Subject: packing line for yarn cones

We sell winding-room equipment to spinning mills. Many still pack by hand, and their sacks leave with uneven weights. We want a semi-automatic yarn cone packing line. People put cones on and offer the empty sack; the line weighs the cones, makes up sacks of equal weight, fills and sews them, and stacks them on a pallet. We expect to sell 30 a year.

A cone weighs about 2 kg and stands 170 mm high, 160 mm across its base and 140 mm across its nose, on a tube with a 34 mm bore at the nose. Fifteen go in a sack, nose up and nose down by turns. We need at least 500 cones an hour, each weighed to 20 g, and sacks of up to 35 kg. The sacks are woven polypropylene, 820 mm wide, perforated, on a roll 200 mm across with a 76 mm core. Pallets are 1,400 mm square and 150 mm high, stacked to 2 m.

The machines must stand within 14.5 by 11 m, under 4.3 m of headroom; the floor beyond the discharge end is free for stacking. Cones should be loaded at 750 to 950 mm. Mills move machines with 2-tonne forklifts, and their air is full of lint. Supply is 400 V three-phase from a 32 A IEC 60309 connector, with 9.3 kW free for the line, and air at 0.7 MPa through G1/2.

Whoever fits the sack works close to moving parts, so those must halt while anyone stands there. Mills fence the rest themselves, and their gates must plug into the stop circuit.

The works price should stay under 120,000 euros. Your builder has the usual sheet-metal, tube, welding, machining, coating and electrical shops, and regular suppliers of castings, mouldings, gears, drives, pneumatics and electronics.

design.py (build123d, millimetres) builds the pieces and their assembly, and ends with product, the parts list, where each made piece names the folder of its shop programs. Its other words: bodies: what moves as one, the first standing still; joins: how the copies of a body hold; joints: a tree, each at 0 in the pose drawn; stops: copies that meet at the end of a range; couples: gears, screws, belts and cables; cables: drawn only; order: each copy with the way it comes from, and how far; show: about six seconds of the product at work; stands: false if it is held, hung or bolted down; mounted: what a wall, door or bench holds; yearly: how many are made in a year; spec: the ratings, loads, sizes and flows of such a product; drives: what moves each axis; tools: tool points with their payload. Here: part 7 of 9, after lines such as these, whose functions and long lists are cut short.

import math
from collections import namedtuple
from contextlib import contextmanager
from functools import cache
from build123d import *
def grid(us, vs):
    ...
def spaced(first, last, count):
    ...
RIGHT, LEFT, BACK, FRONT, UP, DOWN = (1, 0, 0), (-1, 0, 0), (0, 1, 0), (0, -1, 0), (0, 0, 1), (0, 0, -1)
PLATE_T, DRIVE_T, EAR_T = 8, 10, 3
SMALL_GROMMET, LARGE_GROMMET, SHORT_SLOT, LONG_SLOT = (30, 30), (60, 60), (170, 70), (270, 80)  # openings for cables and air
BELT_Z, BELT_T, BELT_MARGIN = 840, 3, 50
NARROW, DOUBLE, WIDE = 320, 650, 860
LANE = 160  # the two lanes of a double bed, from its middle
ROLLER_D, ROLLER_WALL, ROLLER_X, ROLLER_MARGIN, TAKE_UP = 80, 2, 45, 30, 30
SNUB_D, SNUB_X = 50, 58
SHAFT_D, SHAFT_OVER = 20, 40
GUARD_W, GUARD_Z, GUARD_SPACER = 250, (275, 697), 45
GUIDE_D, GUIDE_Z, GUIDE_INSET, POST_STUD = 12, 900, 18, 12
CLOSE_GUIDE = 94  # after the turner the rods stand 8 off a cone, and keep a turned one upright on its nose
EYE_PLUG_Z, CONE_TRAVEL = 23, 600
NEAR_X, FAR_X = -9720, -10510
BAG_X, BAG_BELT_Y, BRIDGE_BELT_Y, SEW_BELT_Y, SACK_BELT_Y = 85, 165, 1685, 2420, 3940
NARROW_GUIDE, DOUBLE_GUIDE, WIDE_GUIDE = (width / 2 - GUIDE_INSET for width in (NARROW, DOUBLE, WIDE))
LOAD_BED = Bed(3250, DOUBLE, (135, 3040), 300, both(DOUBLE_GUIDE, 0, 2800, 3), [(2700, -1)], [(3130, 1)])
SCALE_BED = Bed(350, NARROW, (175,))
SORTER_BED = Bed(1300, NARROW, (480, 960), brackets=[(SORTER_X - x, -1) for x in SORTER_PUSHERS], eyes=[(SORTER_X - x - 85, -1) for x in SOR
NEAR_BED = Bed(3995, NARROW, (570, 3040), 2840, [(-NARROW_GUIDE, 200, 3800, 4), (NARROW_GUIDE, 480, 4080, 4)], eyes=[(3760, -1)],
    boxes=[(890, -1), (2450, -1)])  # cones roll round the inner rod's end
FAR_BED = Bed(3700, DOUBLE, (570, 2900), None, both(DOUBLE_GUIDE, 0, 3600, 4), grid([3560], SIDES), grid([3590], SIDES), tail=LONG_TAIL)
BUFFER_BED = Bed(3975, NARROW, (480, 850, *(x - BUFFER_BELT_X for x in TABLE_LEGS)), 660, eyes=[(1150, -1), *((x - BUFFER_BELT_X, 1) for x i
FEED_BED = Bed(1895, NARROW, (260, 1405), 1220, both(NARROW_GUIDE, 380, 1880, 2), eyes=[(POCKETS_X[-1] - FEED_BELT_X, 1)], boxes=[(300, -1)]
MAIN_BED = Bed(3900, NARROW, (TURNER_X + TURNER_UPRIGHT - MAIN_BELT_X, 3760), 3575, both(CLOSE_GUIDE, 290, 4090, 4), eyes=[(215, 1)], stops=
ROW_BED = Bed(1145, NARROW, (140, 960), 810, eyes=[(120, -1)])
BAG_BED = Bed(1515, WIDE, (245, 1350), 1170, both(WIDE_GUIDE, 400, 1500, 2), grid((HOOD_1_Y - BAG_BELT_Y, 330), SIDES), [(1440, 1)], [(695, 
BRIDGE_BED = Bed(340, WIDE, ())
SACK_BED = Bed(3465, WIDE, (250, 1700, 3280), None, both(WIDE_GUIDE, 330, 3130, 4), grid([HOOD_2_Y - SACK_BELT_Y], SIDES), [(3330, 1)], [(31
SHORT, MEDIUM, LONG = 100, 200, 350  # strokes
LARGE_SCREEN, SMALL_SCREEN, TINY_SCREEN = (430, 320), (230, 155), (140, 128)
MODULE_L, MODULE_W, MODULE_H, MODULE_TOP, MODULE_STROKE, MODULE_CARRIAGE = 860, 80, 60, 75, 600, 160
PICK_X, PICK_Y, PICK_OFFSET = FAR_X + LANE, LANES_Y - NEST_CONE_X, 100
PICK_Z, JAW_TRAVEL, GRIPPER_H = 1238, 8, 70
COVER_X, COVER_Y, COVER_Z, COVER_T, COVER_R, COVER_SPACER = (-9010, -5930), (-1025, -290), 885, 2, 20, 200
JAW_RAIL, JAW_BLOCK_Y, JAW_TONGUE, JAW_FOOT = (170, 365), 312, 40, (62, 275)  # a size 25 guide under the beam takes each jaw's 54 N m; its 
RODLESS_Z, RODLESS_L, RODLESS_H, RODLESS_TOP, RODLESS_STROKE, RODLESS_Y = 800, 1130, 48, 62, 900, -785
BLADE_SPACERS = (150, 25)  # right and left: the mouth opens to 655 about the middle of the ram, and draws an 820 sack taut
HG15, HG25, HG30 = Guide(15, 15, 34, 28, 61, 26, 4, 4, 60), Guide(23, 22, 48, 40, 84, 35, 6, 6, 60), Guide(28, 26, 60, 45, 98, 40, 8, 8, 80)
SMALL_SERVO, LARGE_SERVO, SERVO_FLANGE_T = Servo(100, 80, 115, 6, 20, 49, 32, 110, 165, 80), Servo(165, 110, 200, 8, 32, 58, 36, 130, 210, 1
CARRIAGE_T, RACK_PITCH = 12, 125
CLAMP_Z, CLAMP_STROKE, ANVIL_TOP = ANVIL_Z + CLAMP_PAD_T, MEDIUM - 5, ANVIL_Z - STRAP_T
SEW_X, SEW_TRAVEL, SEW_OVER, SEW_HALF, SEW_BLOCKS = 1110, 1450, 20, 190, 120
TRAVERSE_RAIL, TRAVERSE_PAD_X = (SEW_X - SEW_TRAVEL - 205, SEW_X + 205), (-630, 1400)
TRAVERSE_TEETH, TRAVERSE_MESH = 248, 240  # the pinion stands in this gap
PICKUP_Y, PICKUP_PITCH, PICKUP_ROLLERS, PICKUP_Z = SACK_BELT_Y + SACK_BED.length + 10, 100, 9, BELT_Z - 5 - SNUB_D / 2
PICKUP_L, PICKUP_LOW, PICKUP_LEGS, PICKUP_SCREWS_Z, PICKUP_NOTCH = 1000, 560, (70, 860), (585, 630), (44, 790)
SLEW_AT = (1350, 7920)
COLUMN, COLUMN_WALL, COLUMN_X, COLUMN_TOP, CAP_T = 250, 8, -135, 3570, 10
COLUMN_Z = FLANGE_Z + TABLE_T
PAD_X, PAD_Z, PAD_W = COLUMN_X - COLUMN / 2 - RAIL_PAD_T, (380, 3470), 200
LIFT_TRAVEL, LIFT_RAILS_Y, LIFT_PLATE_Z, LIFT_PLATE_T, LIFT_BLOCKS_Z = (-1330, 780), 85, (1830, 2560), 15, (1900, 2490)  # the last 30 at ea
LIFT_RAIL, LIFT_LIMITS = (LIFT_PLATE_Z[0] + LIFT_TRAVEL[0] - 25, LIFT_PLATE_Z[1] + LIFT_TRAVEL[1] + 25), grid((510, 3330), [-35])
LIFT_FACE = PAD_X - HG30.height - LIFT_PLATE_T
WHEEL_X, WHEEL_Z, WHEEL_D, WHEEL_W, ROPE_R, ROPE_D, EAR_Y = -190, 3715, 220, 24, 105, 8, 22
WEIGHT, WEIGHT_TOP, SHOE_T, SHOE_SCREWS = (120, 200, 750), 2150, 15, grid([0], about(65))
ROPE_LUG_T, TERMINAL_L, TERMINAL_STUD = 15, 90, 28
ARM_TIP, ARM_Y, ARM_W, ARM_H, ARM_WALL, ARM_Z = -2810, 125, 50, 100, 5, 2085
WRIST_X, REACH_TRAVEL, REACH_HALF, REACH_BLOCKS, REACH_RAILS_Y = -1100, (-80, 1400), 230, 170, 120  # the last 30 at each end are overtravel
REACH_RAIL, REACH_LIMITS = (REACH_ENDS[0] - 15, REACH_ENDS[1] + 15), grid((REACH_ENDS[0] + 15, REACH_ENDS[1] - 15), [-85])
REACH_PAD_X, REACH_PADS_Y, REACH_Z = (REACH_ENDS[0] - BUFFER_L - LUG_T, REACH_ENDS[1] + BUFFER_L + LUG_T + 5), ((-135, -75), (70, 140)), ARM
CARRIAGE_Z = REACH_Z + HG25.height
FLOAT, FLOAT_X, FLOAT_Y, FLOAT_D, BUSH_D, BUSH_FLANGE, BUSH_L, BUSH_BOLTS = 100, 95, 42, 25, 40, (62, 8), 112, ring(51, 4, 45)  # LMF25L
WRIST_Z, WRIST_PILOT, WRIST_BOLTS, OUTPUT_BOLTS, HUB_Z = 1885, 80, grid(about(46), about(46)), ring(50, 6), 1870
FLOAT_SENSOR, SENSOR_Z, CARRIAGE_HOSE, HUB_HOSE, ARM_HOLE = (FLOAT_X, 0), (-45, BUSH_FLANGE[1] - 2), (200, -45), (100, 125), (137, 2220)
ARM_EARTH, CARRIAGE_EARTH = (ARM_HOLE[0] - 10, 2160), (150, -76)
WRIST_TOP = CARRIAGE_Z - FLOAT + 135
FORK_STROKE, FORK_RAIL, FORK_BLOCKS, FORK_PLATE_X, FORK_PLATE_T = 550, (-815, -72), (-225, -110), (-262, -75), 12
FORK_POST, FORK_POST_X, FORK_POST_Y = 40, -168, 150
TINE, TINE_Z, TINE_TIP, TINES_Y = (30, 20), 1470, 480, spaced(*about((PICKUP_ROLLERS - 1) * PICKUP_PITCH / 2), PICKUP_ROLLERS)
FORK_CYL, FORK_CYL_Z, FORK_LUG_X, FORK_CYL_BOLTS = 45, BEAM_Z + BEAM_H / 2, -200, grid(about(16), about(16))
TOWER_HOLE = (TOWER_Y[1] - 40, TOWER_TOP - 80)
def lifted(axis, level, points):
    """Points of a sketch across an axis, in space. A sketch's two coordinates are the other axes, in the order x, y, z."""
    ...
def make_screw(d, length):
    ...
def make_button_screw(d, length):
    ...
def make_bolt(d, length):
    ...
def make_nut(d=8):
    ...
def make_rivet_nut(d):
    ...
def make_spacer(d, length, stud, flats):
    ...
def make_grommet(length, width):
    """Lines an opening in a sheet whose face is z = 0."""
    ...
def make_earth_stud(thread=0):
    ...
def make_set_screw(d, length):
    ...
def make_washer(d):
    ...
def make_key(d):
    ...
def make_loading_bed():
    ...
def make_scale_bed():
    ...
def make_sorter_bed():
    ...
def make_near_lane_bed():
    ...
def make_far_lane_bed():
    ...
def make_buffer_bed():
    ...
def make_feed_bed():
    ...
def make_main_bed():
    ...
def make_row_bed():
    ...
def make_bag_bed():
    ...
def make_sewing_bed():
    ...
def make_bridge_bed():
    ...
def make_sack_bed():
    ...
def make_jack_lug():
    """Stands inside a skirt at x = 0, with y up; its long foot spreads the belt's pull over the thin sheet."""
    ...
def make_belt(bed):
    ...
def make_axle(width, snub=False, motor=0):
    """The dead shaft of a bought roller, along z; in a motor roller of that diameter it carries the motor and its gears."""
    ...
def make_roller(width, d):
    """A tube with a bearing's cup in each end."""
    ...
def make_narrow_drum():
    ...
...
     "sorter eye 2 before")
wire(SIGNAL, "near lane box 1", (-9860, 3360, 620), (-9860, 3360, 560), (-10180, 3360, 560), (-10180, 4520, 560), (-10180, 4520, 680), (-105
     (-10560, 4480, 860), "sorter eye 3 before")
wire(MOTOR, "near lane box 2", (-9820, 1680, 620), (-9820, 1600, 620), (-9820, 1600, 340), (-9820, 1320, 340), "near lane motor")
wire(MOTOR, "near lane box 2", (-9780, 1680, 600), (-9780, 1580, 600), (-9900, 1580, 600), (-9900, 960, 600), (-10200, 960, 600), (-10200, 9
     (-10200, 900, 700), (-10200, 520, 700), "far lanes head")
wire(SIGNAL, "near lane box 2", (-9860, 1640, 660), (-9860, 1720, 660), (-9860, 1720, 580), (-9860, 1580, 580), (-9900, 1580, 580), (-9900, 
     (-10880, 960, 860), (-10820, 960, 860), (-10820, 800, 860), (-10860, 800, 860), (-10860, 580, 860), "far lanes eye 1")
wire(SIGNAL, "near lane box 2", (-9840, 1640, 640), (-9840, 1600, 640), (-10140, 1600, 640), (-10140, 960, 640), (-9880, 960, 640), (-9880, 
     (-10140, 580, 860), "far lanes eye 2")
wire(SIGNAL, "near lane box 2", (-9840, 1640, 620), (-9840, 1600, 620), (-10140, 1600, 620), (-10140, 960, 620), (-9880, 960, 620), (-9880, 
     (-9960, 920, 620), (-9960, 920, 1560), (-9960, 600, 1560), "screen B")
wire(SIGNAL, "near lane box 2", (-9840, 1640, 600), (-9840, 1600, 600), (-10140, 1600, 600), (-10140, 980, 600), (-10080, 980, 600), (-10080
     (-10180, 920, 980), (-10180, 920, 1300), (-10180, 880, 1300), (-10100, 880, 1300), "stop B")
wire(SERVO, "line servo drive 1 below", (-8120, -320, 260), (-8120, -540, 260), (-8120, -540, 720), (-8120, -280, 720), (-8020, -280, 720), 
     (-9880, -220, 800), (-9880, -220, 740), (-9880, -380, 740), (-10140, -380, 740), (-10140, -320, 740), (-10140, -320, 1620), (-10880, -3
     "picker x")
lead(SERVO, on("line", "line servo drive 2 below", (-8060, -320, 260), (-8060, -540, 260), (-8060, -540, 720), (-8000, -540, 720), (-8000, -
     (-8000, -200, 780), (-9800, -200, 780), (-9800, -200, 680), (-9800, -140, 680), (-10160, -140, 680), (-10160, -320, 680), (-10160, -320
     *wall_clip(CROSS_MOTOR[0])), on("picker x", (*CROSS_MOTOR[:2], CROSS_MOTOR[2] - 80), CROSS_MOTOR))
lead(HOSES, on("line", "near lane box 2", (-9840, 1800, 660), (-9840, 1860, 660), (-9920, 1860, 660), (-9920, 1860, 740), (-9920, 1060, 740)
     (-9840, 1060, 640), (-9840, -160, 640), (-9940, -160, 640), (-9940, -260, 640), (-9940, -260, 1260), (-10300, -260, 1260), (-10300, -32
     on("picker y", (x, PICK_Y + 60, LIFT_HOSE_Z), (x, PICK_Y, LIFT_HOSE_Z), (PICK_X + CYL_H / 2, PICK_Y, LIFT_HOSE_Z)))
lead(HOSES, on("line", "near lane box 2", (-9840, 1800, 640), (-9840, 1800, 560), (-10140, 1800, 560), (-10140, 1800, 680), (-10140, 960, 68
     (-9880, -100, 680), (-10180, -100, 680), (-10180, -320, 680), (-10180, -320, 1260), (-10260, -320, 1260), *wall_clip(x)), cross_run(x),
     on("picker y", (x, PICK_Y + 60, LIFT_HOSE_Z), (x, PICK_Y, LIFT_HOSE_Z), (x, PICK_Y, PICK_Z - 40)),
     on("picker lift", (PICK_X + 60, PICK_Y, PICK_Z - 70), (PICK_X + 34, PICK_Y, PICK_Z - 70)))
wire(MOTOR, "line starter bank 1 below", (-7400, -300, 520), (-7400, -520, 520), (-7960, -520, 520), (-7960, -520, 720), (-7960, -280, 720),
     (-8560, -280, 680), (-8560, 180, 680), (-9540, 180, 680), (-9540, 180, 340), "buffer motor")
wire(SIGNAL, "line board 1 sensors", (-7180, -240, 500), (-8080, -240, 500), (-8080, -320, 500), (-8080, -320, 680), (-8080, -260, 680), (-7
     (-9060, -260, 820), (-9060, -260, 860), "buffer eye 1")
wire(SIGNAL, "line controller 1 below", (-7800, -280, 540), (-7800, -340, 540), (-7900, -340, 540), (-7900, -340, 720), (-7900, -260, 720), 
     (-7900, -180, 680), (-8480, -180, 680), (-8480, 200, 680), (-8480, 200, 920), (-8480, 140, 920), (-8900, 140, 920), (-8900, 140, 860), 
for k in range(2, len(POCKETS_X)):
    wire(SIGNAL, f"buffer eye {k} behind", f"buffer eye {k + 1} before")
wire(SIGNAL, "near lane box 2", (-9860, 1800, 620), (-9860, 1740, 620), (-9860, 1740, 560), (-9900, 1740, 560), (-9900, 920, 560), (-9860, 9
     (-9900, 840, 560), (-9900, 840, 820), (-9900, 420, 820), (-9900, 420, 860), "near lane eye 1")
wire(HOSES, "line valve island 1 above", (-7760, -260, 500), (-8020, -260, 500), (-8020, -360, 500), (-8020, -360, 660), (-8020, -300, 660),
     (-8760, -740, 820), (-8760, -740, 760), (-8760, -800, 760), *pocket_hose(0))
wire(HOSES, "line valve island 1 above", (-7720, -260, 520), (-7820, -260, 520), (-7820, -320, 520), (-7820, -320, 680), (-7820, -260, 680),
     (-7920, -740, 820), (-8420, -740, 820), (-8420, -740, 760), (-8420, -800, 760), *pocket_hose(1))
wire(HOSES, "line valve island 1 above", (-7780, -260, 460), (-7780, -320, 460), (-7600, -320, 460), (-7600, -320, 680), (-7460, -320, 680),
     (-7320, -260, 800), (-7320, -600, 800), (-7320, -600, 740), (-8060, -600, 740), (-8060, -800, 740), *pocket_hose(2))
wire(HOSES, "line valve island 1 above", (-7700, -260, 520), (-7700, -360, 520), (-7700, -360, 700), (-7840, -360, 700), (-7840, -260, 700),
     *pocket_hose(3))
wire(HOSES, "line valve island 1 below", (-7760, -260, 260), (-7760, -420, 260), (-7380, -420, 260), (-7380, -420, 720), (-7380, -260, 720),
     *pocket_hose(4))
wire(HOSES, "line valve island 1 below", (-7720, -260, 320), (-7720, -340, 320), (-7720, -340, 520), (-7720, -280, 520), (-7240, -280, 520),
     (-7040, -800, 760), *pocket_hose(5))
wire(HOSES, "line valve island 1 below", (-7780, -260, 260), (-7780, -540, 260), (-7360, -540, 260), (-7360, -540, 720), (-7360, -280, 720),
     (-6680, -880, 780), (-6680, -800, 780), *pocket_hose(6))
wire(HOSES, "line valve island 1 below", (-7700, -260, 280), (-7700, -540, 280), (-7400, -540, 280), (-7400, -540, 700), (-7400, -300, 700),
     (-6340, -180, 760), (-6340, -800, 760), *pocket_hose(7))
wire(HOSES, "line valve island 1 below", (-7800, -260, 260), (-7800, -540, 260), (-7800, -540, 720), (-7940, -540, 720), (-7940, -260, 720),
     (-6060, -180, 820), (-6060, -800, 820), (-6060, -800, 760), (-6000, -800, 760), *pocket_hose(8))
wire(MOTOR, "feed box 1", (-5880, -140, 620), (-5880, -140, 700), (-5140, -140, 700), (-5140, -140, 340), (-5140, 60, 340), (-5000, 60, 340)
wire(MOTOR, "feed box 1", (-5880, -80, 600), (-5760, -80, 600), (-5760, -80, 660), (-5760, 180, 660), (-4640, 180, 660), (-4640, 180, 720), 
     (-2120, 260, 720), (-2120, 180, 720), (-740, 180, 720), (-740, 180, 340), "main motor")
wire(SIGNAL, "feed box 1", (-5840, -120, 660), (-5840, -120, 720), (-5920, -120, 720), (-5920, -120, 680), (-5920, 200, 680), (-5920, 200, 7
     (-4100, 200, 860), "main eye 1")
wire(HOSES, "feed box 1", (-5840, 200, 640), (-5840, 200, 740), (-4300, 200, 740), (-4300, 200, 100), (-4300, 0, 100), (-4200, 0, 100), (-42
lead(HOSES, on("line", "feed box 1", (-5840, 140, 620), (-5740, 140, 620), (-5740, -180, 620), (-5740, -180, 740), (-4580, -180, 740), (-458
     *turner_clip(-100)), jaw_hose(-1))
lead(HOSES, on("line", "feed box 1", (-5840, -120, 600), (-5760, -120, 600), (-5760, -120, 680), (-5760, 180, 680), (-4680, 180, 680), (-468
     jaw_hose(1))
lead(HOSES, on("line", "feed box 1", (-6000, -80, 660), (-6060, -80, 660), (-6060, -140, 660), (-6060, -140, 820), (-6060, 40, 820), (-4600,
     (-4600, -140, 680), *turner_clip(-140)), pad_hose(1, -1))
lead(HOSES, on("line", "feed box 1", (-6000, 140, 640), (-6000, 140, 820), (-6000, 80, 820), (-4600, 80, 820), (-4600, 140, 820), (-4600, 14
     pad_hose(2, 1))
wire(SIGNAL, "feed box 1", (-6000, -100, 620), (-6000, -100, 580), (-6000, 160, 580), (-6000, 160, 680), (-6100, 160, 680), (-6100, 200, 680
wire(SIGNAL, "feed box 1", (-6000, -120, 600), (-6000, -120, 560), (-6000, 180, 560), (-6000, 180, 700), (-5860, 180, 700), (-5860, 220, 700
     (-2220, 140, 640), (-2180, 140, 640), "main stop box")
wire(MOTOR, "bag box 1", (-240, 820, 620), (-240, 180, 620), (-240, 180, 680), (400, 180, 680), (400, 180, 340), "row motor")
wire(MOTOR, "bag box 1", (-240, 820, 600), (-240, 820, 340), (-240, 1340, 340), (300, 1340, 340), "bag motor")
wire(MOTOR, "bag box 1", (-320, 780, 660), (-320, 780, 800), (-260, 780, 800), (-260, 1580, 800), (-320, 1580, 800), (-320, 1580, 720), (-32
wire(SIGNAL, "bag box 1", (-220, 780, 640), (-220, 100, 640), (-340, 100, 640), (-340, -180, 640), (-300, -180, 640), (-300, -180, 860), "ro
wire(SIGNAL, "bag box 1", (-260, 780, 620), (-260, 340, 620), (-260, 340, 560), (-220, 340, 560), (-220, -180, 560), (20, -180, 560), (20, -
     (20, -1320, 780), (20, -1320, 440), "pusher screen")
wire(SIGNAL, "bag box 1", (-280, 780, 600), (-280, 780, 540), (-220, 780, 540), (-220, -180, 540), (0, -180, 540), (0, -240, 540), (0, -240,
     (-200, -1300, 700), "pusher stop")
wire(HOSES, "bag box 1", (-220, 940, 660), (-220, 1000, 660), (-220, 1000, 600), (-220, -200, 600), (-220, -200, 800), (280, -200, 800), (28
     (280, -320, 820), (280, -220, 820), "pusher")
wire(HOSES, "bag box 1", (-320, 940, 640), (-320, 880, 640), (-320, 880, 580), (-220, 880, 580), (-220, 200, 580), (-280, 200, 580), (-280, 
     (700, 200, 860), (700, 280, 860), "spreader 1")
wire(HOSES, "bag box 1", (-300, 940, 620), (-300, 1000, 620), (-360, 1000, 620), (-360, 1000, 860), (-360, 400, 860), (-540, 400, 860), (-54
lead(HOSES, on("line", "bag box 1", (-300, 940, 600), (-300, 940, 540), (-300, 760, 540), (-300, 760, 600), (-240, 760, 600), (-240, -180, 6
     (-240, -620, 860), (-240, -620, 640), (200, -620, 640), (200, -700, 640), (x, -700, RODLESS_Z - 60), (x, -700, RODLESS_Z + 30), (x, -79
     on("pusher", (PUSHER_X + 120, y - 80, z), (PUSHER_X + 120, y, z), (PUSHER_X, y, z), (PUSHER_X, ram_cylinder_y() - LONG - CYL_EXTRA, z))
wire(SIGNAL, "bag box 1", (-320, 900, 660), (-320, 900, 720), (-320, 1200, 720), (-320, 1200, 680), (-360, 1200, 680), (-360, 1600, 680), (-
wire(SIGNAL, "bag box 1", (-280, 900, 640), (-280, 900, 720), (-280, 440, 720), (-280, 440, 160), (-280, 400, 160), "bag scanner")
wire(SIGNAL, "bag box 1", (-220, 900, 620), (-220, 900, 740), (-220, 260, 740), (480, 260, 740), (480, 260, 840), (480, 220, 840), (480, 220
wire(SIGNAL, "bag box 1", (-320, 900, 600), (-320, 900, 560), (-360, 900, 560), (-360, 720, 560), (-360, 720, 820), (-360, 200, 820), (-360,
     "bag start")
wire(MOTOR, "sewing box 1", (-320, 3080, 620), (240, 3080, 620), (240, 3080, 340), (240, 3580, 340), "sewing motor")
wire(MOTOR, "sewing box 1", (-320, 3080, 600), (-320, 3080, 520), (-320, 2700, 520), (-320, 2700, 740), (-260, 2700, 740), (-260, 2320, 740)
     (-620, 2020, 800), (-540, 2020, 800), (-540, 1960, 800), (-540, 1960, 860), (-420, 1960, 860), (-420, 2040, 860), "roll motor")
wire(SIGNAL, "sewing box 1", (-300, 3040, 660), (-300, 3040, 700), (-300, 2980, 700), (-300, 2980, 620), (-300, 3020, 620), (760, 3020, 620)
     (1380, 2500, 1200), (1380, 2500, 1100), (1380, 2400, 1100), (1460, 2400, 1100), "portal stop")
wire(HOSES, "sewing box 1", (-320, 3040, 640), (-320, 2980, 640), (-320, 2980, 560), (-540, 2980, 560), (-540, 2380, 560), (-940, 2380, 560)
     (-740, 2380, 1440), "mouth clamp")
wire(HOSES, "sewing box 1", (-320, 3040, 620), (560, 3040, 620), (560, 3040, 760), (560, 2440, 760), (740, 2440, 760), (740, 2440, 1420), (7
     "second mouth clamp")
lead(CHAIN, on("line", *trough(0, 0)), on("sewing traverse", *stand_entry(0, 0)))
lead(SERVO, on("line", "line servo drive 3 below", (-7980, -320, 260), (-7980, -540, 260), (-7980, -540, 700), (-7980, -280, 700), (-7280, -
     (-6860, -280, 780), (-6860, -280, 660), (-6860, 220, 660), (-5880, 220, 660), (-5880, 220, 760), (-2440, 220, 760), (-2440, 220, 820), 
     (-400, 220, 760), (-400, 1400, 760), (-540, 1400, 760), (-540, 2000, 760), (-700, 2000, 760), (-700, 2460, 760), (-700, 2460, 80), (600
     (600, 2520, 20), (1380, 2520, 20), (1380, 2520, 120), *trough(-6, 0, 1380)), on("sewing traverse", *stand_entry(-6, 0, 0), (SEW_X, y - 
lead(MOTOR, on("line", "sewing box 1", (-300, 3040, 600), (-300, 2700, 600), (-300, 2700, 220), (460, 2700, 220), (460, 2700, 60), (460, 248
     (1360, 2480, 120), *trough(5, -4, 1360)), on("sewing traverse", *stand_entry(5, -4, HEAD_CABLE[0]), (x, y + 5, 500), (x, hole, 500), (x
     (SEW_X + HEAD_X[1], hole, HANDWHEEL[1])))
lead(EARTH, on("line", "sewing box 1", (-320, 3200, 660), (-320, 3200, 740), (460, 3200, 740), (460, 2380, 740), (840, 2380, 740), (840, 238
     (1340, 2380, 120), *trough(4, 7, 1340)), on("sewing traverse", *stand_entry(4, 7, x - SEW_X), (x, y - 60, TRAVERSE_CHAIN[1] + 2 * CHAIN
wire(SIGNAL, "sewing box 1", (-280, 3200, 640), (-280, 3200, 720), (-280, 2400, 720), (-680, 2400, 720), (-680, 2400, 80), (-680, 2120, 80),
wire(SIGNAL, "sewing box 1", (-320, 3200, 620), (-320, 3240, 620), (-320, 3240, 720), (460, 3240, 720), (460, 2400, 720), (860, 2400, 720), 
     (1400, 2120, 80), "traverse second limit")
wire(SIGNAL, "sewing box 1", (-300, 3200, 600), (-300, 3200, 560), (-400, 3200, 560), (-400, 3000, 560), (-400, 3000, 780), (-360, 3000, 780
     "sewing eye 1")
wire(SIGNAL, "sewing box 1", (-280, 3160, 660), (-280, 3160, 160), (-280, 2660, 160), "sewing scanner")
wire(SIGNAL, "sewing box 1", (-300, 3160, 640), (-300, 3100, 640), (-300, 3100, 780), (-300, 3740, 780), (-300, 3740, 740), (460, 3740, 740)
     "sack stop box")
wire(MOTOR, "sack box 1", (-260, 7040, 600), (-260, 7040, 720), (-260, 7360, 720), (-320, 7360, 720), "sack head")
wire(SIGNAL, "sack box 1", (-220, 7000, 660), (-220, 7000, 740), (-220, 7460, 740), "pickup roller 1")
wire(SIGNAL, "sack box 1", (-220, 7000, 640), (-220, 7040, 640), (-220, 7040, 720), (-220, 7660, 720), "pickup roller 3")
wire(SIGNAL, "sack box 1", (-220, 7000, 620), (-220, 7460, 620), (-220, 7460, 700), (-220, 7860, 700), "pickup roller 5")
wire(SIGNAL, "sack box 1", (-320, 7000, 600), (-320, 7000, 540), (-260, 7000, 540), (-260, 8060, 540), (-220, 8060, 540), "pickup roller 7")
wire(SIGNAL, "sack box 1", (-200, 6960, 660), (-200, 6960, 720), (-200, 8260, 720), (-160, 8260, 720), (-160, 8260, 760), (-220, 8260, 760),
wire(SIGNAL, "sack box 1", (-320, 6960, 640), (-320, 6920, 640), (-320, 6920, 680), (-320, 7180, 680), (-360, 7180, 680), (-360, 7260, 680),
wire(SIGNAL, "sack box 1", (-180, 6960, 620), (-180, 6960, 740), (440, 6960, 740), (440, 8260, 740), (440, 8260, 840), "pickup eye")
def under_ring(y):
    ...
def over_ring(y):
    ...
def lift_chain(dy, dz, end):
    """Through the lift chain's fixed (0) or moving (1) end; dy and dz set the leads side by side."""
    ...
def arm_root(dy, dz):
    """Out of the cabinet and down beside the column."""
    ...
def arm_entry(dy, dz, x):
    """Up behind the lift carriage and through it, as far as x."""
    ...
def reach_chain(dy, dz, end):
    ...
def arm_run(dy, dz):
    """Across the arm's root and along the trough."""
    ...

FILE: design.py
# Palletizer: supply, control and air rise through the slewing ring, with room to twist
with bench(at(*SLEW_AT), "slew"):
    lead(MAINS, on("line", "line feed breaker 1 below", (-8970, -8180, 500), (-8970, -8280, 500), (-8830, -8280, 500), (-8830, -8280, 620), (-8610, -8280, 620),
         (-8610, -8280, 720), (-8610, -8180, 720), (-8610, -8180, 820), (-8190, -8180, 820), (-8190, -8180, 660), (-8190, -7740, 660), (-8190, -7740, 780), (-3570, -7740, 780),
         (-3570, -7640, 780), (-3430, -7640, 780), (-3430, -7740, 780), (-1730, -7740, 780), (-1730, -5900, 780), (-1950, -5900, 780), (-1950, -5800, 780), (-1950, -5800, 880),
         (-1950, -5640, 880), (-1950, -5640, 760), (-1950, -5540, 760), (-810, -5540, 760), (-810, -3360, 760), (-710, -3360, 760), (-710, -3260, 760), (-810, -3260, 760),
         (-810, -480, 760), (-810, -480, 20), (-10, -480, 20), (-10, -20, 20), *under_ring(-20)), on("slew", *over_ring(-20), (70, -20, 420), (190, -20, 420), (190, -20, 960),
         (190, 120, 960), (90, 120, 960), "tower main switch 1 below"))
    lead(EARTH, on("line", "line earth bar 1 below", (-9270, -8180, 260), (-8550, -8180, 260), (-8550, -8180, 805), (-8175, -8180, 805), (-8175, -8180, 645), (-8175, -7728, 645),
         (-8175, -7728, 770), (-3610, -7728, 770), (-3610, -7628, 770), (-3390, -7628, 770), (-3390, -7728, 770), (-1742, -7728, 770), (-1742, -5912, 770), (-1962, -5912, 770),
         (-1962, -5800, 880), (-1962, -5640, 880), (-1962, -5640, 748), (-1962, -5540, 748), (-810, -5540, 748), (-810, -3380, 748), (-710, -3380, 748), (-710, -3240, 748),
         (-810, -3240, 748), (-810, -468, 748), (-810, -468, 20), (-22, -468, 20), (-22, -75, 20), (-10, -35, 20), (-10, -35, 100)), on("slew", *over_ring(-35), (30, -40, 400),
         (30, -40, 1560), (30, 120, 1560), (230, 120, 1560), "tower earth bar 1 below"))
    lead(CONTROL, on("line", "sack box 1", (-1650, -960, 600), (-1650, -740, 600), (-1650, -740, 20), (-890, -740, 20), (-890, 0, 20), (-10, 0, 20), *under_ring(0)), on("slew",
         *over_ring(0), (70, 0, 420), (70, 0, 740), (290, 0, 740), (290, 100, 740), (290, 100, 960), "tower safety relay 1 below"))
    lead(AIR, on("line", "sack box 1", (-1630, -800, 660), (-1630, -800, 580), (-1630, -660, 580), (-1630, -660, 20), (-1630, 20, 20), (-10, 20, 20), *under_ring(20)), on("slew",
         *over_ring(20), (70, 20, 420), (70, 20, 720), (350, 20, 720), (350, 120, 720), (350, 120, 960), "tower fork valve 1 below"))
    wire(POWER, "tower main switch 1 above", (90, 120, 1180), (170, 120, 1180), (170, 40, 1180), (170, 40, 940), (170, 120, 940), "tower contactor 1 below")
    wire(POWER, "tower contactor 1 above", (170, 120, 1180), (250, 120, 1180), (250, 40, 1180), (250, 40, 960), (330, 40, 960), (330, 120, 960), (230, 120, 960),
         "tower contactor 2 below")
    wire(POWER, "tower contactor 2 above", (230, 120, 1140), (310, 120, 1140), "tower breakers 1 below")
    wire(BRANCH, "tower breakers 1 above", (310, 120, 1380), (250, 120, 1380), (250, 60, 1380), (250, 60, 1440), (190, 60, 1440), "tower large servo drive 2 above")
    wire(BRANCH, "tower large servo drive 2 above", (170, 60, 1420), (90, 60, 1420), "tower large servo drive 1 above")
    wire(BRANCH, "tower breakers 1 above", (290, 120, 1540), (170, 120, 1540), (170, 60, 1540), "tower servo drive 2 below")
    wire(BRANCH, "tower servo drive 2 below", (150, 60, 1540), (90, 60, 1540), "tower servo drive 1 below")
    wire(POWER, "tower main switch 1 above", (70, 120, 1180), (70, 40, 1180), (310, 40, 1180), (310, 40, 1380), (310, 120, 1380), "tower control breaker 1 below")
    wire(BRANCH, "tower control breaker 1 above", (310, 120, 1580), (310, 40, 1580), (310, 40, 1520), (310, 100, 1520), "tower power supply 1 below")
    wire(PANEL, "tower power supply 1 below", (290, 100, 1340), (250, 100, 1340), (250, 100, 1200), (290, 100, 1200), "tower safety relay 1 above")
    wire(PANEL, "tower safety relay 1 above", (270, 100, 1120), (270, 160, 1120), (210, 160, 1120), (210, 120, 1120), "tower contactor 2 above")
    wire(PANEL, "tower safety relay 1 below", (270, 100, 980), (270, 160, 980), (150, 160, 980), (150, 120, 980), "tower contactor 1 below")
    wire(PANEL, "tower safety relay 1 above", (310, 100, 1180), (390, 100, 1180), (390, 40, 1180), (390, 40, 1760), (130, 40, 1760), (130, 120, 1760), "tower controller 1 below")
    wire(PANEL, "tower controller 1 below", (110, 120, 1760), (50, 120, 1760), (50, 80, 1760), (90, 80, 1760), "tower servo drive 1 above")
    wire(PANEL, "tower power supply 1 above", (310, 100, 1740), (390, 100, 1740), (390, 100, 560), (350, 100, 560), (350, -20, 560), "tower fan")
    wire(EARTH, "tower earth bar 1 above", (230, 120, 1780), "tower panel earth")
    wire(EARTH, "tower panel earth", (250, 120, 1780), (250, -60, 1780), (250, -60, 1680), (50, -60, 1680), "tower cabinet earth")
    wire(EARTH, "tower cabinet earth", (90, -60, 1700), "tower door earth")
    wire(PANEL, "tower power supply 1 above", (290, 100, 1760), (290, 160, 1760), (150, 160, 1760), (150, 120, 1760), "tower controller 1 below")
    wire(PANEL, "tower power supply 1 above", (330, 100, 1900), (210, 100, 1900), (210, 140, 1900), "tower board 1 supply")
    wire(PANEL, "tower controller 1 above", (130, 120, 2000), (130, 80, 2000), (270, 80, 2000), (270, 140, 2000), "tower board 1 inputs")
    wire(PANEL, "tower controller 1 above", (110, 120, 2020), (110, 80, 2020), (310, 80, 2020), (310, 140, 2020), "tower board 1 outputs")
    wire(PANEL, "tower board 1 coils", (310, 140, 1800), (350, 140, 1800), (350, 80, 1800), (350, 80, 1120), (350, 120, 1120), "tower fork valve 1 above")
    wire(SIGNAL, "tower controller 1 above", (150, 120, 2100), (150, -120, 2100), (150, -120, 1900), (190, -120, 1900), "tower screen")
    wire(SIGNAL, "tower safety relay 1 below", (310, 100, 980), (310, 100, 800), "tower stop")
    wire(SERVO, "tower large servo drive 2 below", (210, 60, 1160), (390, 60, 1160), (390, 60, 640), (390, 0, 640), "slew pinion")

    lead(CHAIN, on("slew", *lift_chain(0, 0, 0)), on("lift", *lift_chain(0, 0, 1)))
    lead(CHAIN, on("lift", *reach_chain(0, 0, 0)), on("reach", *reach_chain(0, 0, 1)))
    a, b = 5.5, 11.5  # four thick leads lie in a square, and three thin ones between them
    x, _, z = Vector(ports["lift pinion"][0][0]) - Vector(*SLEW_AT)
    lead(SERVO, on("slew", "tower large servo drive 1 below", (90, 60, 1160), (10, 60, 1160), (10, 60, 2060), (70, 60, 2060), *arm_root(a, a)), on("lift", *arm_entry(a, a, x),
         (x, ARM_HOLE[0] + a, z), "lift pinion"))
    (x, _, z), start = Vector(ports["reach pinion"][0][0]) - Vector(*SLEW_AT), reach_chain(a, -a, 1)[0]
    lead(SERVO, on("slew", "tower servo drive 1 above", (70, 80, 2040), *arm_root(a, -a)), arm_run(a, -a), on("reach", start, (WRIST_X + 60, *start[1:]), (x, start[1], z),
         "reach pinion"))
    x, start = WRIST_X + 50, reach_chain(-a, -a, 1)[0]
    lead(SERVO, on("slew", "tower servo drive 2 above", (170, 80, 1980), (170, 140, 1980), (70, 140, 1980), *arm_root(-a, -a)), arm_run(-a, -a), on("reach", start, (x, *start[1:]),
         (x, 0, start[2]), (x, 0, start[2] - 40)), on("float", (WRIST_X, 0, WRIST_TOP + 60), (WRIST_X, 0, WRIST_TOP)))
    x, y, (u, v), start = WRIST_X + CARRIAGE_HOSE[0] - 4, CARRIAGE_HOSE[1], HUB_HOSE, reach_chain(-a, a, 1)[0]
    lead(HOSES, on("slew", "tower fork valve 1 above", (330, 140, 1180), (10, 140, 1180), (10, 140, 1980), (70, 140, 1980), *arm_root(-a, a)), arm_run(-a, a),
         on("reach", start, (x, *start[1:]), (x, start[1], 2290), (x, y, 2210), (x, y, ARM_Z - 40)), on("wrist", (WRIST_X + u + 50, -v, WRIST_Z + 40),
         (WRIST_X + u, -v, WRIST_Z + 40), (WRIST_X + u, -v, FORK_CYL_Z), (WRIST_X + u, -FORK_CYL / 2, FORK_CYL_Z)))
    x, z, start = x + 11, CARRIAGE_Z + CARRIAGE_T + SENSOR_Z[0], reach_chain(0, 0, 1)[0]
    lead(SIGNAL, on("slew", "tower board 1 sensors", (270, 160, 1840), (210, 160, 1840), (210, 160, 2040), *arm_root(0, 0)), arm_run(0, 0), on("reach", start, (x, *start[1:]),
         (x, start[1], 2290), (x, y, 2210), (x, y, z - 25), (x, 0, z - 25), *lifted("y", 0, grid([WRIST_X + FLOAT_X], (z - 25, z)))))
    x, y = LIFT_FACE - 230, REACH_LIMITS[0][1]
    lead(SIGNAL, on("slew", "tower controller 1 above", (90, 120, 2060), (90, 160, 2060), *arm_root(0, b)), on("lift", *arm_entry(0, b, x), (x, y, ARM_HOLE[1] + b),
         (x, y, REACH_Z + 10), "reach second limit"))
    lead(SIGNAL, on("lift", "reach second limit onward", "reach first limit onward"))
    x, y = PAD_X - 10, LIFT_LIMITS[0][1]
    y_back, z = COLUMN / 2 + 8, TOWER_HOLE[1]
    wire(SIGNAL, "lift first limit", (x, y, COLUMN_Z + 5), (x, y_back, COLUMN_Z + 5), (-6, y_back, COLUMN_Z + 5), (-6, y_back - 25, 1300), (-6, y_back - 25, z - 300),
         (-6, y_back, z - 200), (-18, y_back, z - 100), (-18, y_back, z - 12), (60, y_back, z - 12), (70, 80, 2040), (170, 80, 2040), (170, 120, 2040), "tower controller 1 above")
    wire(SIGNAL, "lift second limit", (x, y, PAD_Z[1] + 20), (x, y_back, PAD_Z[1] + 20), (-25, y_back, PAD_Z[1] + 20), (-25, y_back, z + 12), (60, y_back, z + 12), (50, 80, 2060),
         (10, 80, 2060), (10, 120, 2060), (10, 120, 1980), (70, 120, 1980), "tower controller 1 above")
    x = LIFT_FACE - 55
    lead(EARTH, on("slew", "tower earth bar 1 above", (210, 140, 2040), *arm_root(0, -b)), on("lift", *arm_entry(0, -b, x), (x, ARM_HOLE[0], ARM_EARTH[1]), "arm earth"))
    y, end, start = ARM_EARTH[0] - 10, reach_chain(0, b, 0)[1], reach_chain(0, b, 1)[0]
    lead(EARTH, on("lift", "arm earth", (x, y, ARM_EARTH[1]), (x, y, end[2]), (LIFT_FACE - 100, 40, end[2]), (LIFT_FACE - 100, *end[1:]), end),
         on("reach", start, (WRIST_X + CARRIAGE_EARTH[0] - 10, *start[1:]), "carriage earth"))

    # The rope lies in the wheel's groove, between the lift carriage and the counterweight
    over = [(WHEEL_X + ROPE_R * math.cos(a), WHEEL_Z + ROPE_R * math.sin(a), [round(math.sin(a), 3), 0, round(-math.cos(a), 3)]) for a in map(math.radians, spaced(180, 0, 5))]
    cables.append({"d": ROPE[0], "finish": ROPE[1], "through": [["lift", spot((WHEEL_X - ROPE_R, 0, LIFT_PLATE_Z[1] - 10 + TERMINAL_L)), UP],
        *(["slew", spot((x, 0, z)), way] for x, z, way in over),
                                                                ["counterweight", spot((WHEEL_X + ROPE_R, 0, WEIGHT_TOP + TERMINAL_L)), DOWN]]})

# ---------------------------------------------------------------- One cycle of the line

BELT_MOTORS = ("loading motor", "scale head", "sorter head", "near lane motor", "far lanes head", "buffer motor", "feed motor", "main motor", "row motor")
SACK_MOTORS = ("bag motor", "bridge head", "sewing motor", "sack head", "roll motor", *(f"pickup roller {k}" for k in range(1, PICKUP_ROLLERS + 1, 2)))
BELT_TURN = round(math.degrees(CONE_TRAVEL / (ROLLER_D / 2 + BELT_T)))
PICKUP_LIFT, PICKUP_REACH = PICKUP_NOTCH[1] + 18 - TINE_Z, SLEW_AT[0] + WRIST_X + (TINE_TIP + FORK_POST_X) / 2 + 60 - BAG_X
PICK_DROP, JAW_GRIP = FAR_X - LANE + MODULE_STROKE - PICK_X, -90  # over the buffer belt; the pads meet a cone


def together(names, value):
    return dict.fromkeys(names, value)


JAWS, PADS, SPREADERS, FINGERS = ([f"{name} {k}" for k in (1, 2)] for name in ("turner jaw", "turner pad", "spreader", "picker finger"))
FIRST_ROW, SECOND_ROW, THIRD_ROW = ([f"pocket {k}" for k in matched] for matched in ((1, 4, 8), (2, 6, 7), (3, 5, 9)))
show = [
    # The control runs the palletizer's servo axes one by one, to spare the supply; this short show moves some of them together.
    # Cones run in; the sack is drawn over the spreaders; the fork comes down beside the pickup table
    {"move": {**together(BELT_MOTORS, BELT_TURN), **together([j["name"] for j in joints if j.get("loose")], CONE_TRAVEL), **together(SPREADERS, SHORT),
        "mouth clamp": -CLAMP_STROKE,
              "picker lift": SHORT, "reach": PICKUP_REACH, "fork": FORK_STROKE, "lift": PICKUP_LIFT}, "seconds": 2},
    # Sort, pick, store and grip; the mouth opens and the middle of the row goes first; the tines slide under the sack
    {"move": {"sorter pusher 1": LONG, **together(FINGERS, JAW_TRAVEL), **together(FIRST_ROW, LONG), **together(JAWS, JAW_GRIP), **together(SPREADERS, 0), "pusher centre": MEDIUM,
        "fork": 0}, "seconds": 1.2},
    {"move": {"sorter pusher 1": 0, "sorter pusher 2": LONG, **together(FIRST_ROW, 0), **together(SECOND_ROW, LONG), "picker lift": 0, "turner lift": SHORT,
        "pusher": RODLESS_STROKE, "lift": 0, **together(SACK_MOTORS, BELT_TURN)}, "seconds": 2},
    # Turn a cone over, clamp the sack's mouth, and swing the finished sack to the pallet
    {"move": {"picker y": -PICK_Y, "picker x": PICK_DROP, "sorter pusher 2": 0, "sorter pusher 3": LONG, **together(SECOND_ROW, 0), **together(THIRD_ROW, LONG),
        **together(PADS, 180), "pusher centre": 0, "pusher": 0, "mouth clamp": 0, "slew": -120, "reach": 1200}, "seconds": 2},
    # Sew, and lay the sack down
    {"move": {"sorter pusher 3": 0, **together(THIRD_ROW, 0), "picker lift": SHORT, "turner lift": 0, "sewing traverse": SEW_TRAVEL, "needle": 3600, "wrist": 90, "lift": -1100},
        "seconds": 2.5},
    {"move": {**together(FINGERS, 0), **together(JAWS, 0), "fork": FORK_STROKE, "sewing traverse": SEW_TRAVEL / 2}, "seconds": 1.2},
]


def made(folder, material, finish, **words):
    return {"folder": folder, "material": material, "finish": finish, **words}


def bought(name, finish, grams, material, **words):
    return {"bought": name, "finish": finish, "grams": grams, "material": material, **words}


if __name__ == "__main__":
    assembly = Compound(children=[
        *[place * make_station_a_front() for place in places["Station A front"]],  # Station A front
        *[place * make_station_a_back() for place in places["Station A back"]],  # Station A back
        *[place * make_earth_stud() for place in places["Earth stud"]],  # Earth stud
        *[place * make_hood_tab() for place in places["Hood tab"]],  # Hood tab
        *[place * make_corner_plate() for place in places["Corner plate"]],  # Corner plate
        *[place * make_rivet_nut(6) for place in places["Rivet nut M6"]],  # Rivet nut M6
        *[place * make_station_b_front() for place in places["Station B front"]],  # Station B front
        *[place * make_station_b_back() for place in places["Station B back"]],  # Station B back
        *[place * make_anchor_plate() for place in places["Anchor plate"]],  # Anchor plate
        *[place * make_scale_post() for place in places["Scale post"]],  # Scale post
        *[place * make_scale_seat() for place in places["Scale seat"]],  # Scale seat
        *[place * make_load_cell() for place in places["Load cell"]],  # Load cell
        *[place * make_screw(6, 20) for place in places["Screw M6x20"]],  # Screw M6x20
        *[place * make_screw(6, 30) for place in places["Screw M6x30"]],  # Screw M6x30
        *[place * make_screw(6, 55) for place in places["Screw M6x55"]],  # Screw M6x55
        *[place * make_scale_cradle() for place in places["Scale cradle"]],  # Scale cradle
        *[place * make_nut() for place in places["Nut M8"]],  # Nut M8
        *[place * make_nut(12) for place in places["Nut M12"]],  # Nut M12
        *[place * make_scale_bed() for place in places["Scale bed"]],  # Scale bed
        *[place * make_jack_lug() for place in places["Jack lug"]],  # Jack lug
        *[place * make_bolt(8, 40) for place in places["Bolt M8x40"]],  # Bolt M8x40
        *[place * make_bolt(8, 80) for place in places["Bolt M8x80"]],  # Bolt M8x80
        *[place * make_axle(NARROW, motor=ROLLER_D) for place in places["Narrow drum motor axle"]],  # Narrow drum motor axle
        *[place * make_roller(NARROW, ROLLER_D) for place in places["Narrow drum motor"]],  # Narrow drum motor
        *[place * make_button_screw(8, 16) for place in places["Button screw M8x16"]],  # Button screw M8x16
        *[place * make_axle(NARROW) for place in places["Narrow roller axle"]],  # Narrow roller axle
        *[place * make_roller(NARROW, ROLLER_D) for place in places["Narrow roller"]],  # Narrow roller
        *[place * make_belt(SCALE_BED) for place in places["Scale belt"]],  # Scale belt
        *[place * make_button_screw(8, 12) for place in places["Button screw M8x12"]],  # Button screw M8x12
        *[place * make_sorter_bed() for place in places["Sorter bed"]],  # Sorter bed
        *[place * make_belt(SORTER_BED) for place in places["Sorter belt"]],  # Sorter belt
        *[place * make_narrow_rail() for place in places["Narrow rail"]],  # Narrow rail
        *[place * make_leg() for place in places["Leg"]],  # Leg
        *[place * make_foot_plate() for place in places["Foot plate"]],  # Foot plate
        *[place * make_rivet_nut(8) for place in places["Rivet nut M8"]],  # Rivet nut M8
        *[place * make_levelling_foot() for place in places["Levelling foot"]],  # Levelling foot
        *[place * make_lock_nut() for place in places["Lock nut"]],  # Lock nut
        *[place * make_button_screw(8, 20) for place in places["Button screw M8x20"]],  # Button screw M8x20
        *[place * make_sorter_shelf() for place in places["Sorter shelf"]],  # Sorter shelf
        *[place * make_cylinder(LONG) for place in places["Long cylinder"]],  # Long cylinder
        *[place * make_slide(LONG) for place in places["Long slide"]],  # Long slide
        *[place * make_sorter_paddle() for place in places["Sorter paddle"]],  # Sorter paddle
        *[place * make_loading_bed() for place in places["Loading bed"]],  # Loading bed
        *[place * make_double_drum_shaft() for place in places["Double drum shaft"]],  # Double drum shaft
        *[place * make_drum_disc() for place in places["Drum disc"]],  # Drum disc
        *[place * make_double_drum() for place in places["Double drum"]],  # Double drum
        *[place * make_bearing_plate() for place in places["Bearing plate"]],  # Bearing plate
        *[place * make_drive_lug() for place in places["Drive lug"]],  # Drive lug
        *[place * make_flange_bearing() for place in places["Flange bearing"]],  # Flange bearing
        *[place * make_bearing_insert() for place in places["Bearing insert"]],  # Bearing insert
        *[place * make_washer(10) for place in places["Washer M10"]],  # Washer M10
        *[place * make_washer(8) for place in places["Washer M8"]],  # Washer M8
        *[place * make_screw(10, 25) for place in places["Screw M10x25"]],  # Screw M10x25
        *[place * make_motor_plate() for place in places["Motor plate"]],  # Motor plate
        *[place * make_gearmotor() for place in places["Gearmotor"]],  # Gearmotor
        *[place * make_gearmotor_shaft() for place in places["Gearmotor shaft"]],  # Gearmotor shaft
        *[place * make_screw(8, 25) for place in places["Screw M8x25"]],  # Screw M8x25
        *[place * make_key(20) for place in places["Key 6"]],  # Key 6
        *[place * make_pulley() for place in places["Pulley"]],  # Pulley
        *[place * make_set_screw(6, 10) for place in places["Set screw M6x10"]],  # Set screw M6x10
        *[place * make_timing_belt() for place in places["Timing belt"]],  # Timing belt
        *[place * make_spacer(6, GUARD_SPACER, 8, 10) for place in places["Guard spacer"]],  # Guard spacer
        *[place * make_drive_guard() for place in places["Drive guard"]],  # Drive guard
        *[place * make_narrow_nip_guard() for place in places["Narrow nip guard"]],  # Narrow nip guard
        *[place * make_double_nip_guard() for place in places["Double nip guard"]],  # Double nip guard
        *[place * make_wide_nip_guard() for place in places["Wide nip guard"]],  # Wide nip guard
        *[place * make_button_screw(6, 10) for place in places["Button screw M6x10"]],  # Button screw M6x10
        *[place * make_axle(DOUBLE, True) for place in places["Double snub axle"]],  # Double snub axle
        *[place * make_roller(DOUBLE, SNUB_D) for place in places["Double snub"]],  # Double snub
        *[place * make_axle(DOUBLE) for place in places["Double roller axle"]],  # Double roller axle
        *[place * make_roller(DOUBLE, ROLLER_D) for place in places["Double roller"]],  # Double roller
        *[place * make_belt(LOAD_BED) for place in places["Loading belt"]],  # Loading belt
        *[place * make_photo_eye() for place in places["Photo-eye"]],  # Photo-eye
        *[place * make_guide_post() for place in places["Guide post"]],  # Guide post
        *[place * make_guide_post(NARROW_GUIDE - CLOSE_GUIDE) for place in places["Guide bracket"]],  # Guide bracket
        *[place * make_guide_rod_2800() for place in places["Guide rod 2800"]],  # Guide rod 2800
        *[place * make_loading_cross_rail() for place in places["Loading cross rail"]],  # Loading cross rail
        *[place * make_short_leg() for place in places["Short leg"]],  # Short leg
        *[place * make_stub_leg() for place in places["Stub leg"]],  # Stub leg
        *[place * make_merge_plough() for place in places["Merge plough"]],  # Merge plough
        *[place * make_far_lane_bed() for place in places["Far lane bed"]],  # Far lane bed
        *[place * make_axle(DOUBLE, motor=ROLLER_D) for place in places["Double drum motor axle"]],  # Double drum motor axle
        *[place * make_roller(DOUBLE, ROLLER_D) for place in places["Double drum motor"]],  # Double drum motor
        *[place * make_belt(FAR_BED) for place in places["Far lane belt"]],  # Far lane belt
        *[place * make_double_rail() for place in places["Double rail"]],  # Double rail
        *[place * make_guide_rod_3600() for place in places["Guide rod 3600"]],  # Guide rod 3600
        *[place * make_guide_rod_3800() for place in places["Guide rod 3800"]],  # Guide rod 3800
        *[place * make_lane_stop() for place in places["Lane stop"]],  # Lane stop
        *[place * make_lane_nest() for place in places["Lane nest"]],  # Lane nest
        *[place * make_lane_divider() for place in places["Lane divider"]],  # Lane divider
        *[place * make_divider_foot() for place in places["Divider foot"]],  # Divider foot
        *[place * make_grommet(*SMALL_GROMMET) for place in places["Small grommet"]],  # Small grommet
        *[place * make_button_screw(6, 16) for place in places["Button screw M6x16"]],  # Button screw M6x16
        *[place * make_feed_bed() for place in places["Feed bed"]],  # Feed bed
        *[place * make_narrow_drum_shaft() for place in places["Narrow drum shaft"]],  # Narrow drum shaft
        *[place * make_narrow_drum() for place in places["Narrow drum"]],  # Narrow drum
        *[place * make_axle(NARROW, True) for place in places["Narrow snub axle"]],  # Narrow snub axle
        *[place * make_roller(NARROW, SNUB_D) for place in places["Narrow snub"]],  # Narrow snub
        *[place * make_belt(FEED_BED) for place in places["Feed belt"]],  # Feed belt
        *[place * make_guide_rod_1500() for place in places["Guide rod 1500"]],  # Guide rod 1500
        *[place * make_field_box() for place in places["Field box"]],  # Field box
        *[place * make_scanner() for place in places["Scanner"]],  # Scanner
        *[place * make_stop_box() for place in places["Stop box"]],  # Stop box
        *[place * make_prop_rail() for place in places["Prop rail"]],  # Prop rail
        *[place * make_prop_post() for place in places["Prop post"]],  # Prop post
        *[place * make_buffer_bed() for place in places["Buffer bed"]],  # Buffer bed
        *[place * make_belt(BUFFER_BED) for place in places["Buffer belt"]],  # Buffer belt
        *[place * make_table_deck() for place in places["Table deck"]],  # Table deck
        *[place * make_deck_rail() for place in places["Deck rail"]],  # Deck rail
        *[place * make_table_leg() for place in places["Table leg"]],  # Table leg
        *[place * make_table_rail() for place in places["Table rail"]],  # Table rail
        *[place * make_table_stringer() for place in places["Table stringer"]],  # Table stringer
        *[place * make_buffer_fence() for place in places["Buffer fence"]],  # Buffer fence
        *[place * make_pocket() for place in places["Pocket"]],  # Pocket
        *[place * make_spacer(6, COVER_SPACER, POST_STUD, 13) for place in places["Cover spacer"]],  # Cover spacer
        *[place * make_table_cover() for place in places["Table cover"]],  # Table cover
        *[place * make_table_cover_end() for place in places["Table cover end"]],  # Table cover end
        *[place * make_near_lane_bed() for place in places["Near lane bed"]],  # Near lane bed
        *[place * make_belt(NEAR_BED) for place in places["Near lane belt"]],  # Near lane belt
        *[place * make_gantry_beam() for place in places["Gantry beam"]],  # Gantry beam
        *[place * make_gantry_post() for place in places["Gantry post"]],  # Gantry post
        *[place * make_linear_module() for place in places["Linear module"]],  # Linear module
        *[place * make_module_carriage() for place in places["Module carriage"]],  # Module carriage
        *[place * make_cross_plate() for place in places["Cross plate"]],  # Cross plate
        *[place * make_picker_bracket() for place in places["Picker bracket"]],  # Picker bracket
        *[place * make_cylinder(SHORT) for place in places["Short cylinder"]],  # Short cylinder
        *[place * make_slide(SHORT) for place in places["Short slide"]],  # Short slide
        *[place * make_cone_gripper() for place in places["Cone gripper"]],  # Cone gripper
        *[place * make_gripper_finger() for place in places["Gripper finger"]],  # Gripper finger
        *[place * make_station_a_hood_front() for place in places["Station A hood front"]],  # Station A hood front
        *[place * make_station_a_hood_back() for place in places["Station A hood back"]],  # Station A hood back
        *[place * make_station_a_roof() for place in places["Station A roof"]],  # Station A roof
        *[place * make_screen(LARGE_SCREEN) for place in places["Large screen"]],  # Large screen
        *[place * make_stop_button() for place in places["Stop button"]],  # Stop button
        *[place * make_button_nut() for place in places["Button nut"]],  # Button nut
        *[place * make_start_button() for place in places["Start button"]],  # Start button
        *[place * make_station_b_hood_front() for place in places["Station B hood front"]],  # Station B hood front
        *[place * make_station_b_hood_back() for place in places["Station B hood back"]],  # Station B hood back
        *[place * make_station_b_roof() for place in places["Station B roof"]],  # Station B roof
        *[place * make_screen(SMALL_SCREEN) for place in places["Small screen"]],  # Small screen
        *[place * make_yarn_cone() for place in places["Yarn cone"]],  # Yarn cone
        *[place * make_main_bed() for place in places["Main bed"]],  # Main bed
        *[place * make_cable_hanger() for place in places["Cable hanger"]],  # Cable hanger
        *[place * make_belt(MAIN_BED) for place in places["Main belt"]],  # Main belt
        *[place * make_turner_web() for place in places["Turner web"]],  # Turner web
        *[place * make_turner_side() for place in places["Turner side"]],  # Turner side
        *[place * make_turner_tie() for place in places["Turner tie"]],  # Turner tie
        *[place * make_turner_bearer() for place in places["Turner bearer"]],  # Turner bearer
        *[place * make_turner_post() for place in places["Turner post"]],  # Turner post
        *[place * make_turner_foot() for place in places["Turner foot"]],  # Turner foot
        *[place * make_turner_beam() for place in places["Turner beam"]],  # Turner beam
        *[place * make_turner_arm() for place in places["Turner arm"]],  # Turner arm
        *[place * make_jaw_foot() for place in places["Jaw foot"]],  # Jaw foot
        *[place * make_rotary_actuator() for place in places["Rotary actuator"]],  # Rotary actuator
        *[place * make_rotary_table() for place in places["Rotary table"]],  # Rotary table
        *[place * make_pad_spacer() for place in places["Pad spacer"]],  # Pad spacer
        *[place * make_pad_plate() for place in places["Pad plate"]],  # Pad plate
        *[place * make_screw(6, 85) for place in places["Screw M6x85"]],  # Screw M6x85
        *[place * make_pad() for place in places["Pad"]],  # Pad
        *[place * make_row_bed() for place in places["Row bed"]],  # Row bed
        *[place * make_belt(ROW_BED) for place in places["Row belt"]],  # Row belt
        *[place * make_row_stop() for place in places["Row stop"]],  # Row stop
        *[place * make_sack_pad_plate() for place in places["Sack pad plate"]],  # Sack pad plate
        *[place * make_filling_tongue() for place in places["Filling tongue"]],  # Filling tongue
        *[place * make_scanner_plate() for place in places["Scanner plate"]],  # Scanner plate
        *[place * make_transfer_plate() for place in places["Transfer plate"]],  # Transfer plate
        *[place * make_pusher_deck() for place in places["Pusher deck"]],  # Pusher deck
        *[place * make_pusher_rail() for place in places["Pusher rail"]],  # Pusher rail
        *[place * make_pusher_back() for place in places["Pusher back"]],  # Pusher back
        *[place * make_grommet(*SHORT_SLOT) for place in places["Short edge strip"]],  # Short edge strip
        *[place * make_rodless_cylinder() for place in places["Rodless cylinder"]],  # Rodless cylinder
        *[place * make_rodless_carriage() for place in places["Rodless carriage"]],  # Rodless carriage
        *[place * make_ram() for place in places["Ram"]],  # Ram
        *[place * make_left_wing() for place in places["Left wing"]],  # Left wing
        *[place * make_right_wing() for place in places["Right wing"]],  # Right wing
        *[place * make_centre_plate() for place in places["Centre plate"]],  # Centre plate
        *[place * make_pusher_front() for place in places["Pusher front"]],  # Pusher front
        *[place * make_pusher_side() for place in places["Pusher side"]],  # Pusher side
        *[place * make_pusher_roof() for place in places["Pusher roof"]],  # Pusher roof
        *[place * make_pusher_window() for place in places["Pusher window"]],  # Pusher window
        *[place * make_screen(TINY_SCREEN) for place in places["Tiny screen"]],  # Tiny screen
        *[place * make_bag_bed() for place in places["Bag bed"]],  # Bag bed
        *[place * make_sewing_bed() for place in places["Sewing bed"]],  # Sewing bed
        *[place * make_wide_drum_shaft() for place in places["Wide drum shaft"]],  # Wide drum shaft
        *[place * make_wide_drum() for place in places["Wide drum"]],  # Wide drum
        *[place * make_axle(WIDE, True) for place in places["Wide snub axle"]],  # Wide snub axle
        *[place * make_roller(WIDE, SNUB_D) for place in places["Wide snub"]],  # Wide snub
        *[place * make_axle(WIDE) for place in places["Wide roller axle"]],  # Wide roller axle
        *[place * make_roller(WIDE, ROLLER_D) for place in places["Wide roller"]],  # Wide roller
        *[place * make_belt(BAG_BED) for place in places["Bag belt"]],  # Bag belt
        *[place * make_wide_rail() for place in places["Wide rail"]],  # Wide rail
        *[place * make_guide_rod_1100() for place in places["Guide rod 1100"]],  # Guide rod 1100
        *[place * make_bag_hood() for place in places["Bag hood"]],  # Bag hood
        *[place * make_bag_hood_end() for place in places["Bag hood end"]],  # Bag hood end
        *[place * make_right_hood_post() for place in places["Right hood post"]],  # Right hood post
        *[place * make_hood_shelf() for place in places["Hood shelf"]],  # Hood shelf
        *[place * make_left_hood_post() for place in places["Left hood post"]],  # Left hood post
        *[place * make_spacer(8, BLADE_SPACERS[0], 10, 17) for place in places["Long blade spacer"]],  # Long blade spacer
        *[place * make_mirrored_spreader_blade() for place in places["Mirrored spreader blade"]],  # Mirrored spreader blade

        *[place * make_spacer(8, BLADE_SPACERS[1], 10, 17) for place in places["Short blade spacer"]],  # Short blade spacer
        *[place * make_spreader_blade() for place in places["Spreader blade"]],  # Spreader blade
        *[place * make_bridge_frame() for place in places["Bridge frame"]],  # Bridge frame
        *[place * make_bridge_bed() for place in places["Bridge bed"]],  # Bridge bed
        *[place * make_axle(WIDE, motor=ROLLER_D) for place in places["Wide drum motor axle"]],  # Wide drum motor axle
        *[place * make_roller(WIDE, ROLLER_D) for place in places["Wide drum motor"]],  # Wide drum motor
        *[place * make_belt(BRIDGE_BED) for place in places["Bridge belt"]],  # Bridge belt
        *[place * make_portal_end_sill() for place in places["Portal end sill"]],  # Portal end sill
        *[place * make_portal_sill() for place in places["Portal sill"]],  # Portal sill
        *[place * make_track() for place in places["Track"]],  # Track
        *[place * make_front_traverse_pad() for place in places["Front traverse pad"]],  # Front traverse pad
        *[place * make_rear_traverse_pad() for place in places["Rear traverse pad"]],  # Rear traverse pad
        *[place * make_traverse_trough() for place in places["Traverse trough"]],  # Traverse trough
        *[place * make_short_chain_bracket() for place in places["Short chain bracket"]],  # Short chain bracket
        *[place * make_floor_tie() for place in places["Floor tie"]],  # Floor tie
        *[place * make_front_post() for place in places["Front post"]],  # Front post
        *[place * make_rear_post() for place in places["Rear post"]],  # Rear post
        *[place * make_clamp_seat() for place in places["Clamp seat"]],  # Clamp seat
        *[place * make_anvil() for place in places["Anvil"]],  # Anvil
        *[place * make_stop_lug() for place in places["Stop lug"]],  # Stop lug
        *[place * make_rail(HG25, TRAVERSE_RAIL[1] - TRAVERSE_RAIL[0]) for place in places["Traverse rail"]],  # Traverse rail
        *[place * make_block(HG25) for place in places["Block 25"]],  # Block 25
        *[place * make_rail(HG25, JAW_RAIL[1] - JAW_RAIL[0]) for place in places["Jaw rail"]],  # Jaw rail
        *[place * make_rack(2, TRAVERSE_TEETH) for place in places["Traverse rack"]],  # Traverse rack
        *[place * make_sewing_carriage() for place in places["Sewing carriage"]],  # Sewing carriage
        *[place * make_sewing_stand() for place in places["Sewing stand"]],  # Sewing stand
        *[place * make_stand_door() for place in places["Stand door"]],  # Stand door
        *[place * make_long_chain_bracket() for place in places["Long chain bracket"]],  # Long chain bracket
        *[place * make_sewing_table() for place in places["Sewing table"]],  # Sewing table
        *[place * make_spool_pole() for place in places["Spool pole"]],  # Spool pole
        *[place * make_spool_tray() for place in places["Spool tray"]],  # Spool tray
        *[place * make_spool_pin() for place in places["Spool pin"]],  # Spool pin
        *[place * make_servo(SMALL_SERVO) for place in places["Small servo"]],  # Small servo
        *[place * make_servo_shaft(SMALL_SERVO) for place in places["Small servo shaft"]],  # Small servo shaft
        *[place * make_small_pinion() for place in places["Small pinion"]],  # Small pinion
        *[place * make_sewing_head() for place in places["Sewing head"]],  # Sewing head
        *[place * make_sewing_handwheel() for place in places["Sewing handwheel"]],  # Sewing handwheel
        *[place * make_rubber_buffer() for place in places["Rubber buffer"]],  # Rubber buffer
        *[place * make_limit_switch() for place in places["Limit switch"]],  # Limit switch
        *[place * make_sack_pad() for place in places["Sack pad"]],  # Sack pad
        *[place * make_anvil_deck() for place in places["Anvil deck"]],  # Anvil deck
        *[place * make_cylinder(MEDIUM) for place in places["Medium cylinder"]],  # Medium cylinder
        *[place * make_slide(MEDIUM) for place in places["Medium slide"]],  # Medium slide
        *[place * make_clamp_beam() for place in places["Clamp beam"]],  # Clamp beam
        *[place * make_clamp_pad() for place in places["Clamp pad"]],  # Clamp pad
        *[place * make_roll_motor_plate() for place in places["Roll motor plate"]],  # Roll motor plate
        *[place * make_chuck_spindle(SHAFT_OVER, 1) for place in places["Driven chuck spindle"]],  # Driven chuck spindle
        *[place * make_chuck() for place in places["Driven chuck"]],  # Driven chuck
        *[place * make_roll_end_plate() for place in places["Roll end plate"]],  # Roll end plate
        *[place * make_chuck_spindle(-DRIVE_T - 2, -1) for place in places["Idle chuck spindle"]],  # Idle chuck spindle
        *[place * make_chuck() for place in places["Idle chuck"]],  # Idle chuck
        *[place * make_roll_bar() for place in places["Roll bar"]],  # Roll bar
        *[place * make_roll_cone() for place in places["Roll cone"]],  # Roll cone
        *[place * make_fabric_roll() for place in places["Fabric roll"]],  # Fabric roll
        *[place * make_left_pillar() for place in places["Left pillar"]],  # Left pillar
        *[place * make_front_band() for place in places["Front band"]],  # Front band
        *[place * make_rear_band() for place in places["Rear band"]],  # Rear band
        *[place * make_right_pillar() for place in places["Right pillar"]],  # Right pillar
        *[place * make_pillar_hatch() for place in places["Pillar hatch"]],  # Pillar hatch
        *[place * make_left_pillar_cap() for place in places["Left pillar cap"]],  # Left pillar cap
        *[place * make_right_pillar_cap() for place in places["Right pillar cap"]],  # Right pillar cap
        *[place * make_grommet(*LARGE_GROMMET) for place in places["Large grommet"]],  # Large grommet
        *[place * make_thread_spool() for place in places["Thread spool"]],  # Thread spool
        *[place * make_sack_bed() for place in places["Sack bed"]],  # Sack bed
        *[place * make_belt(SACK_BED) for place in places["Sack belt"]],  # Sack belt
        *[place * make_sack_hood() for place in places["Sack hood"]],  # Sack hood
        *[place * make_sack_hood_end() for place in places["Sack hood end"]],  # Sack hood end
        *[place * make_sack_hood_post() for place in places["Sack hood post"]],  # Sack hood post
        *[place * make_centring_finger() for place in places["Centring finger"]],  # Centring finger
        *[place * make_pickup_rail() for place in places["Pickup rail"]],  # Pickup rail
        *[place * make_pickup_leg() for place in places["Pickup leg"]],  # Pickup leg
        *[place * make_pickup_side() for place in places["Pickup side"]],  # Pickup side
        *[place * make_axle(DOUBLE, True, SNUB_D) for place in places["Motor roller axle"]],  # Motor roller axle
        *[place * make_roller(DOUBLE, SNUB_D) for place in places["Motor roller"]],  # Motor roller
        *[place * make_sack_stop() for place in places["Sack stop"]],  # Sack stop
        *[place * make_base_plate() for place in places["Base plate"]],  # Base plate
        *[place * make_base_side() for place in places["Base side"]],  # Base side
        *[place * make_base_end() for place in places["Base end"]],  # Base end
        *[place * make_outrigger() for place in places["Outrigger"]],  # Outrigger
        *[place * make_turntable() for place in places["Turntable"]],  # Turntable
        *[place * make_gear_guard() for place in places["Gear guard"]],  # Gear guard
        *[place * make_servo(LARGE_SERVO) for place in places["Slew servo"]],  # Slew servo
        *[place * make_servo_shaft(LARGE_SERVO) for place in places["Slew servo shaft"]],  # Slew servo shaft
        *[place * make_screw(8, 30) for place in places["Screw M8x30"]],  # Screw M8x30
        *[place * make_key(32) for place in places["Key 10"]],  # Key 10
        *[place * make_large_pinion() for place in places["Large pinion"]],  # Large pinion
        *[place * make_slewing_ring_gear() for place in places["Slewing ring gear"]],  # Slewing ring gear
        *[place * make_slewing_ring_race() for place in places["Slewing ring race"]],  # Slewing ring race
        *[place * make_screw(12, 65) for place in places["Screw M12x65"]],  # Screw M12x65
        *[place * make_screw(12, 40) for place in places["Screw M12x40"]],  # Screw M12x40
        *[place * make_column() for place in places["Column"]],  # Column
        *[place * make_column_flange() for place in places["Column flange"]],  # Column flange
        *[place * make_rail_pad() for place in places["Rail pad"]],  # Rail pad
        *[place * make_upper_rail_pad() for place in places["Upper rail pad"]],  # Upper rail pad
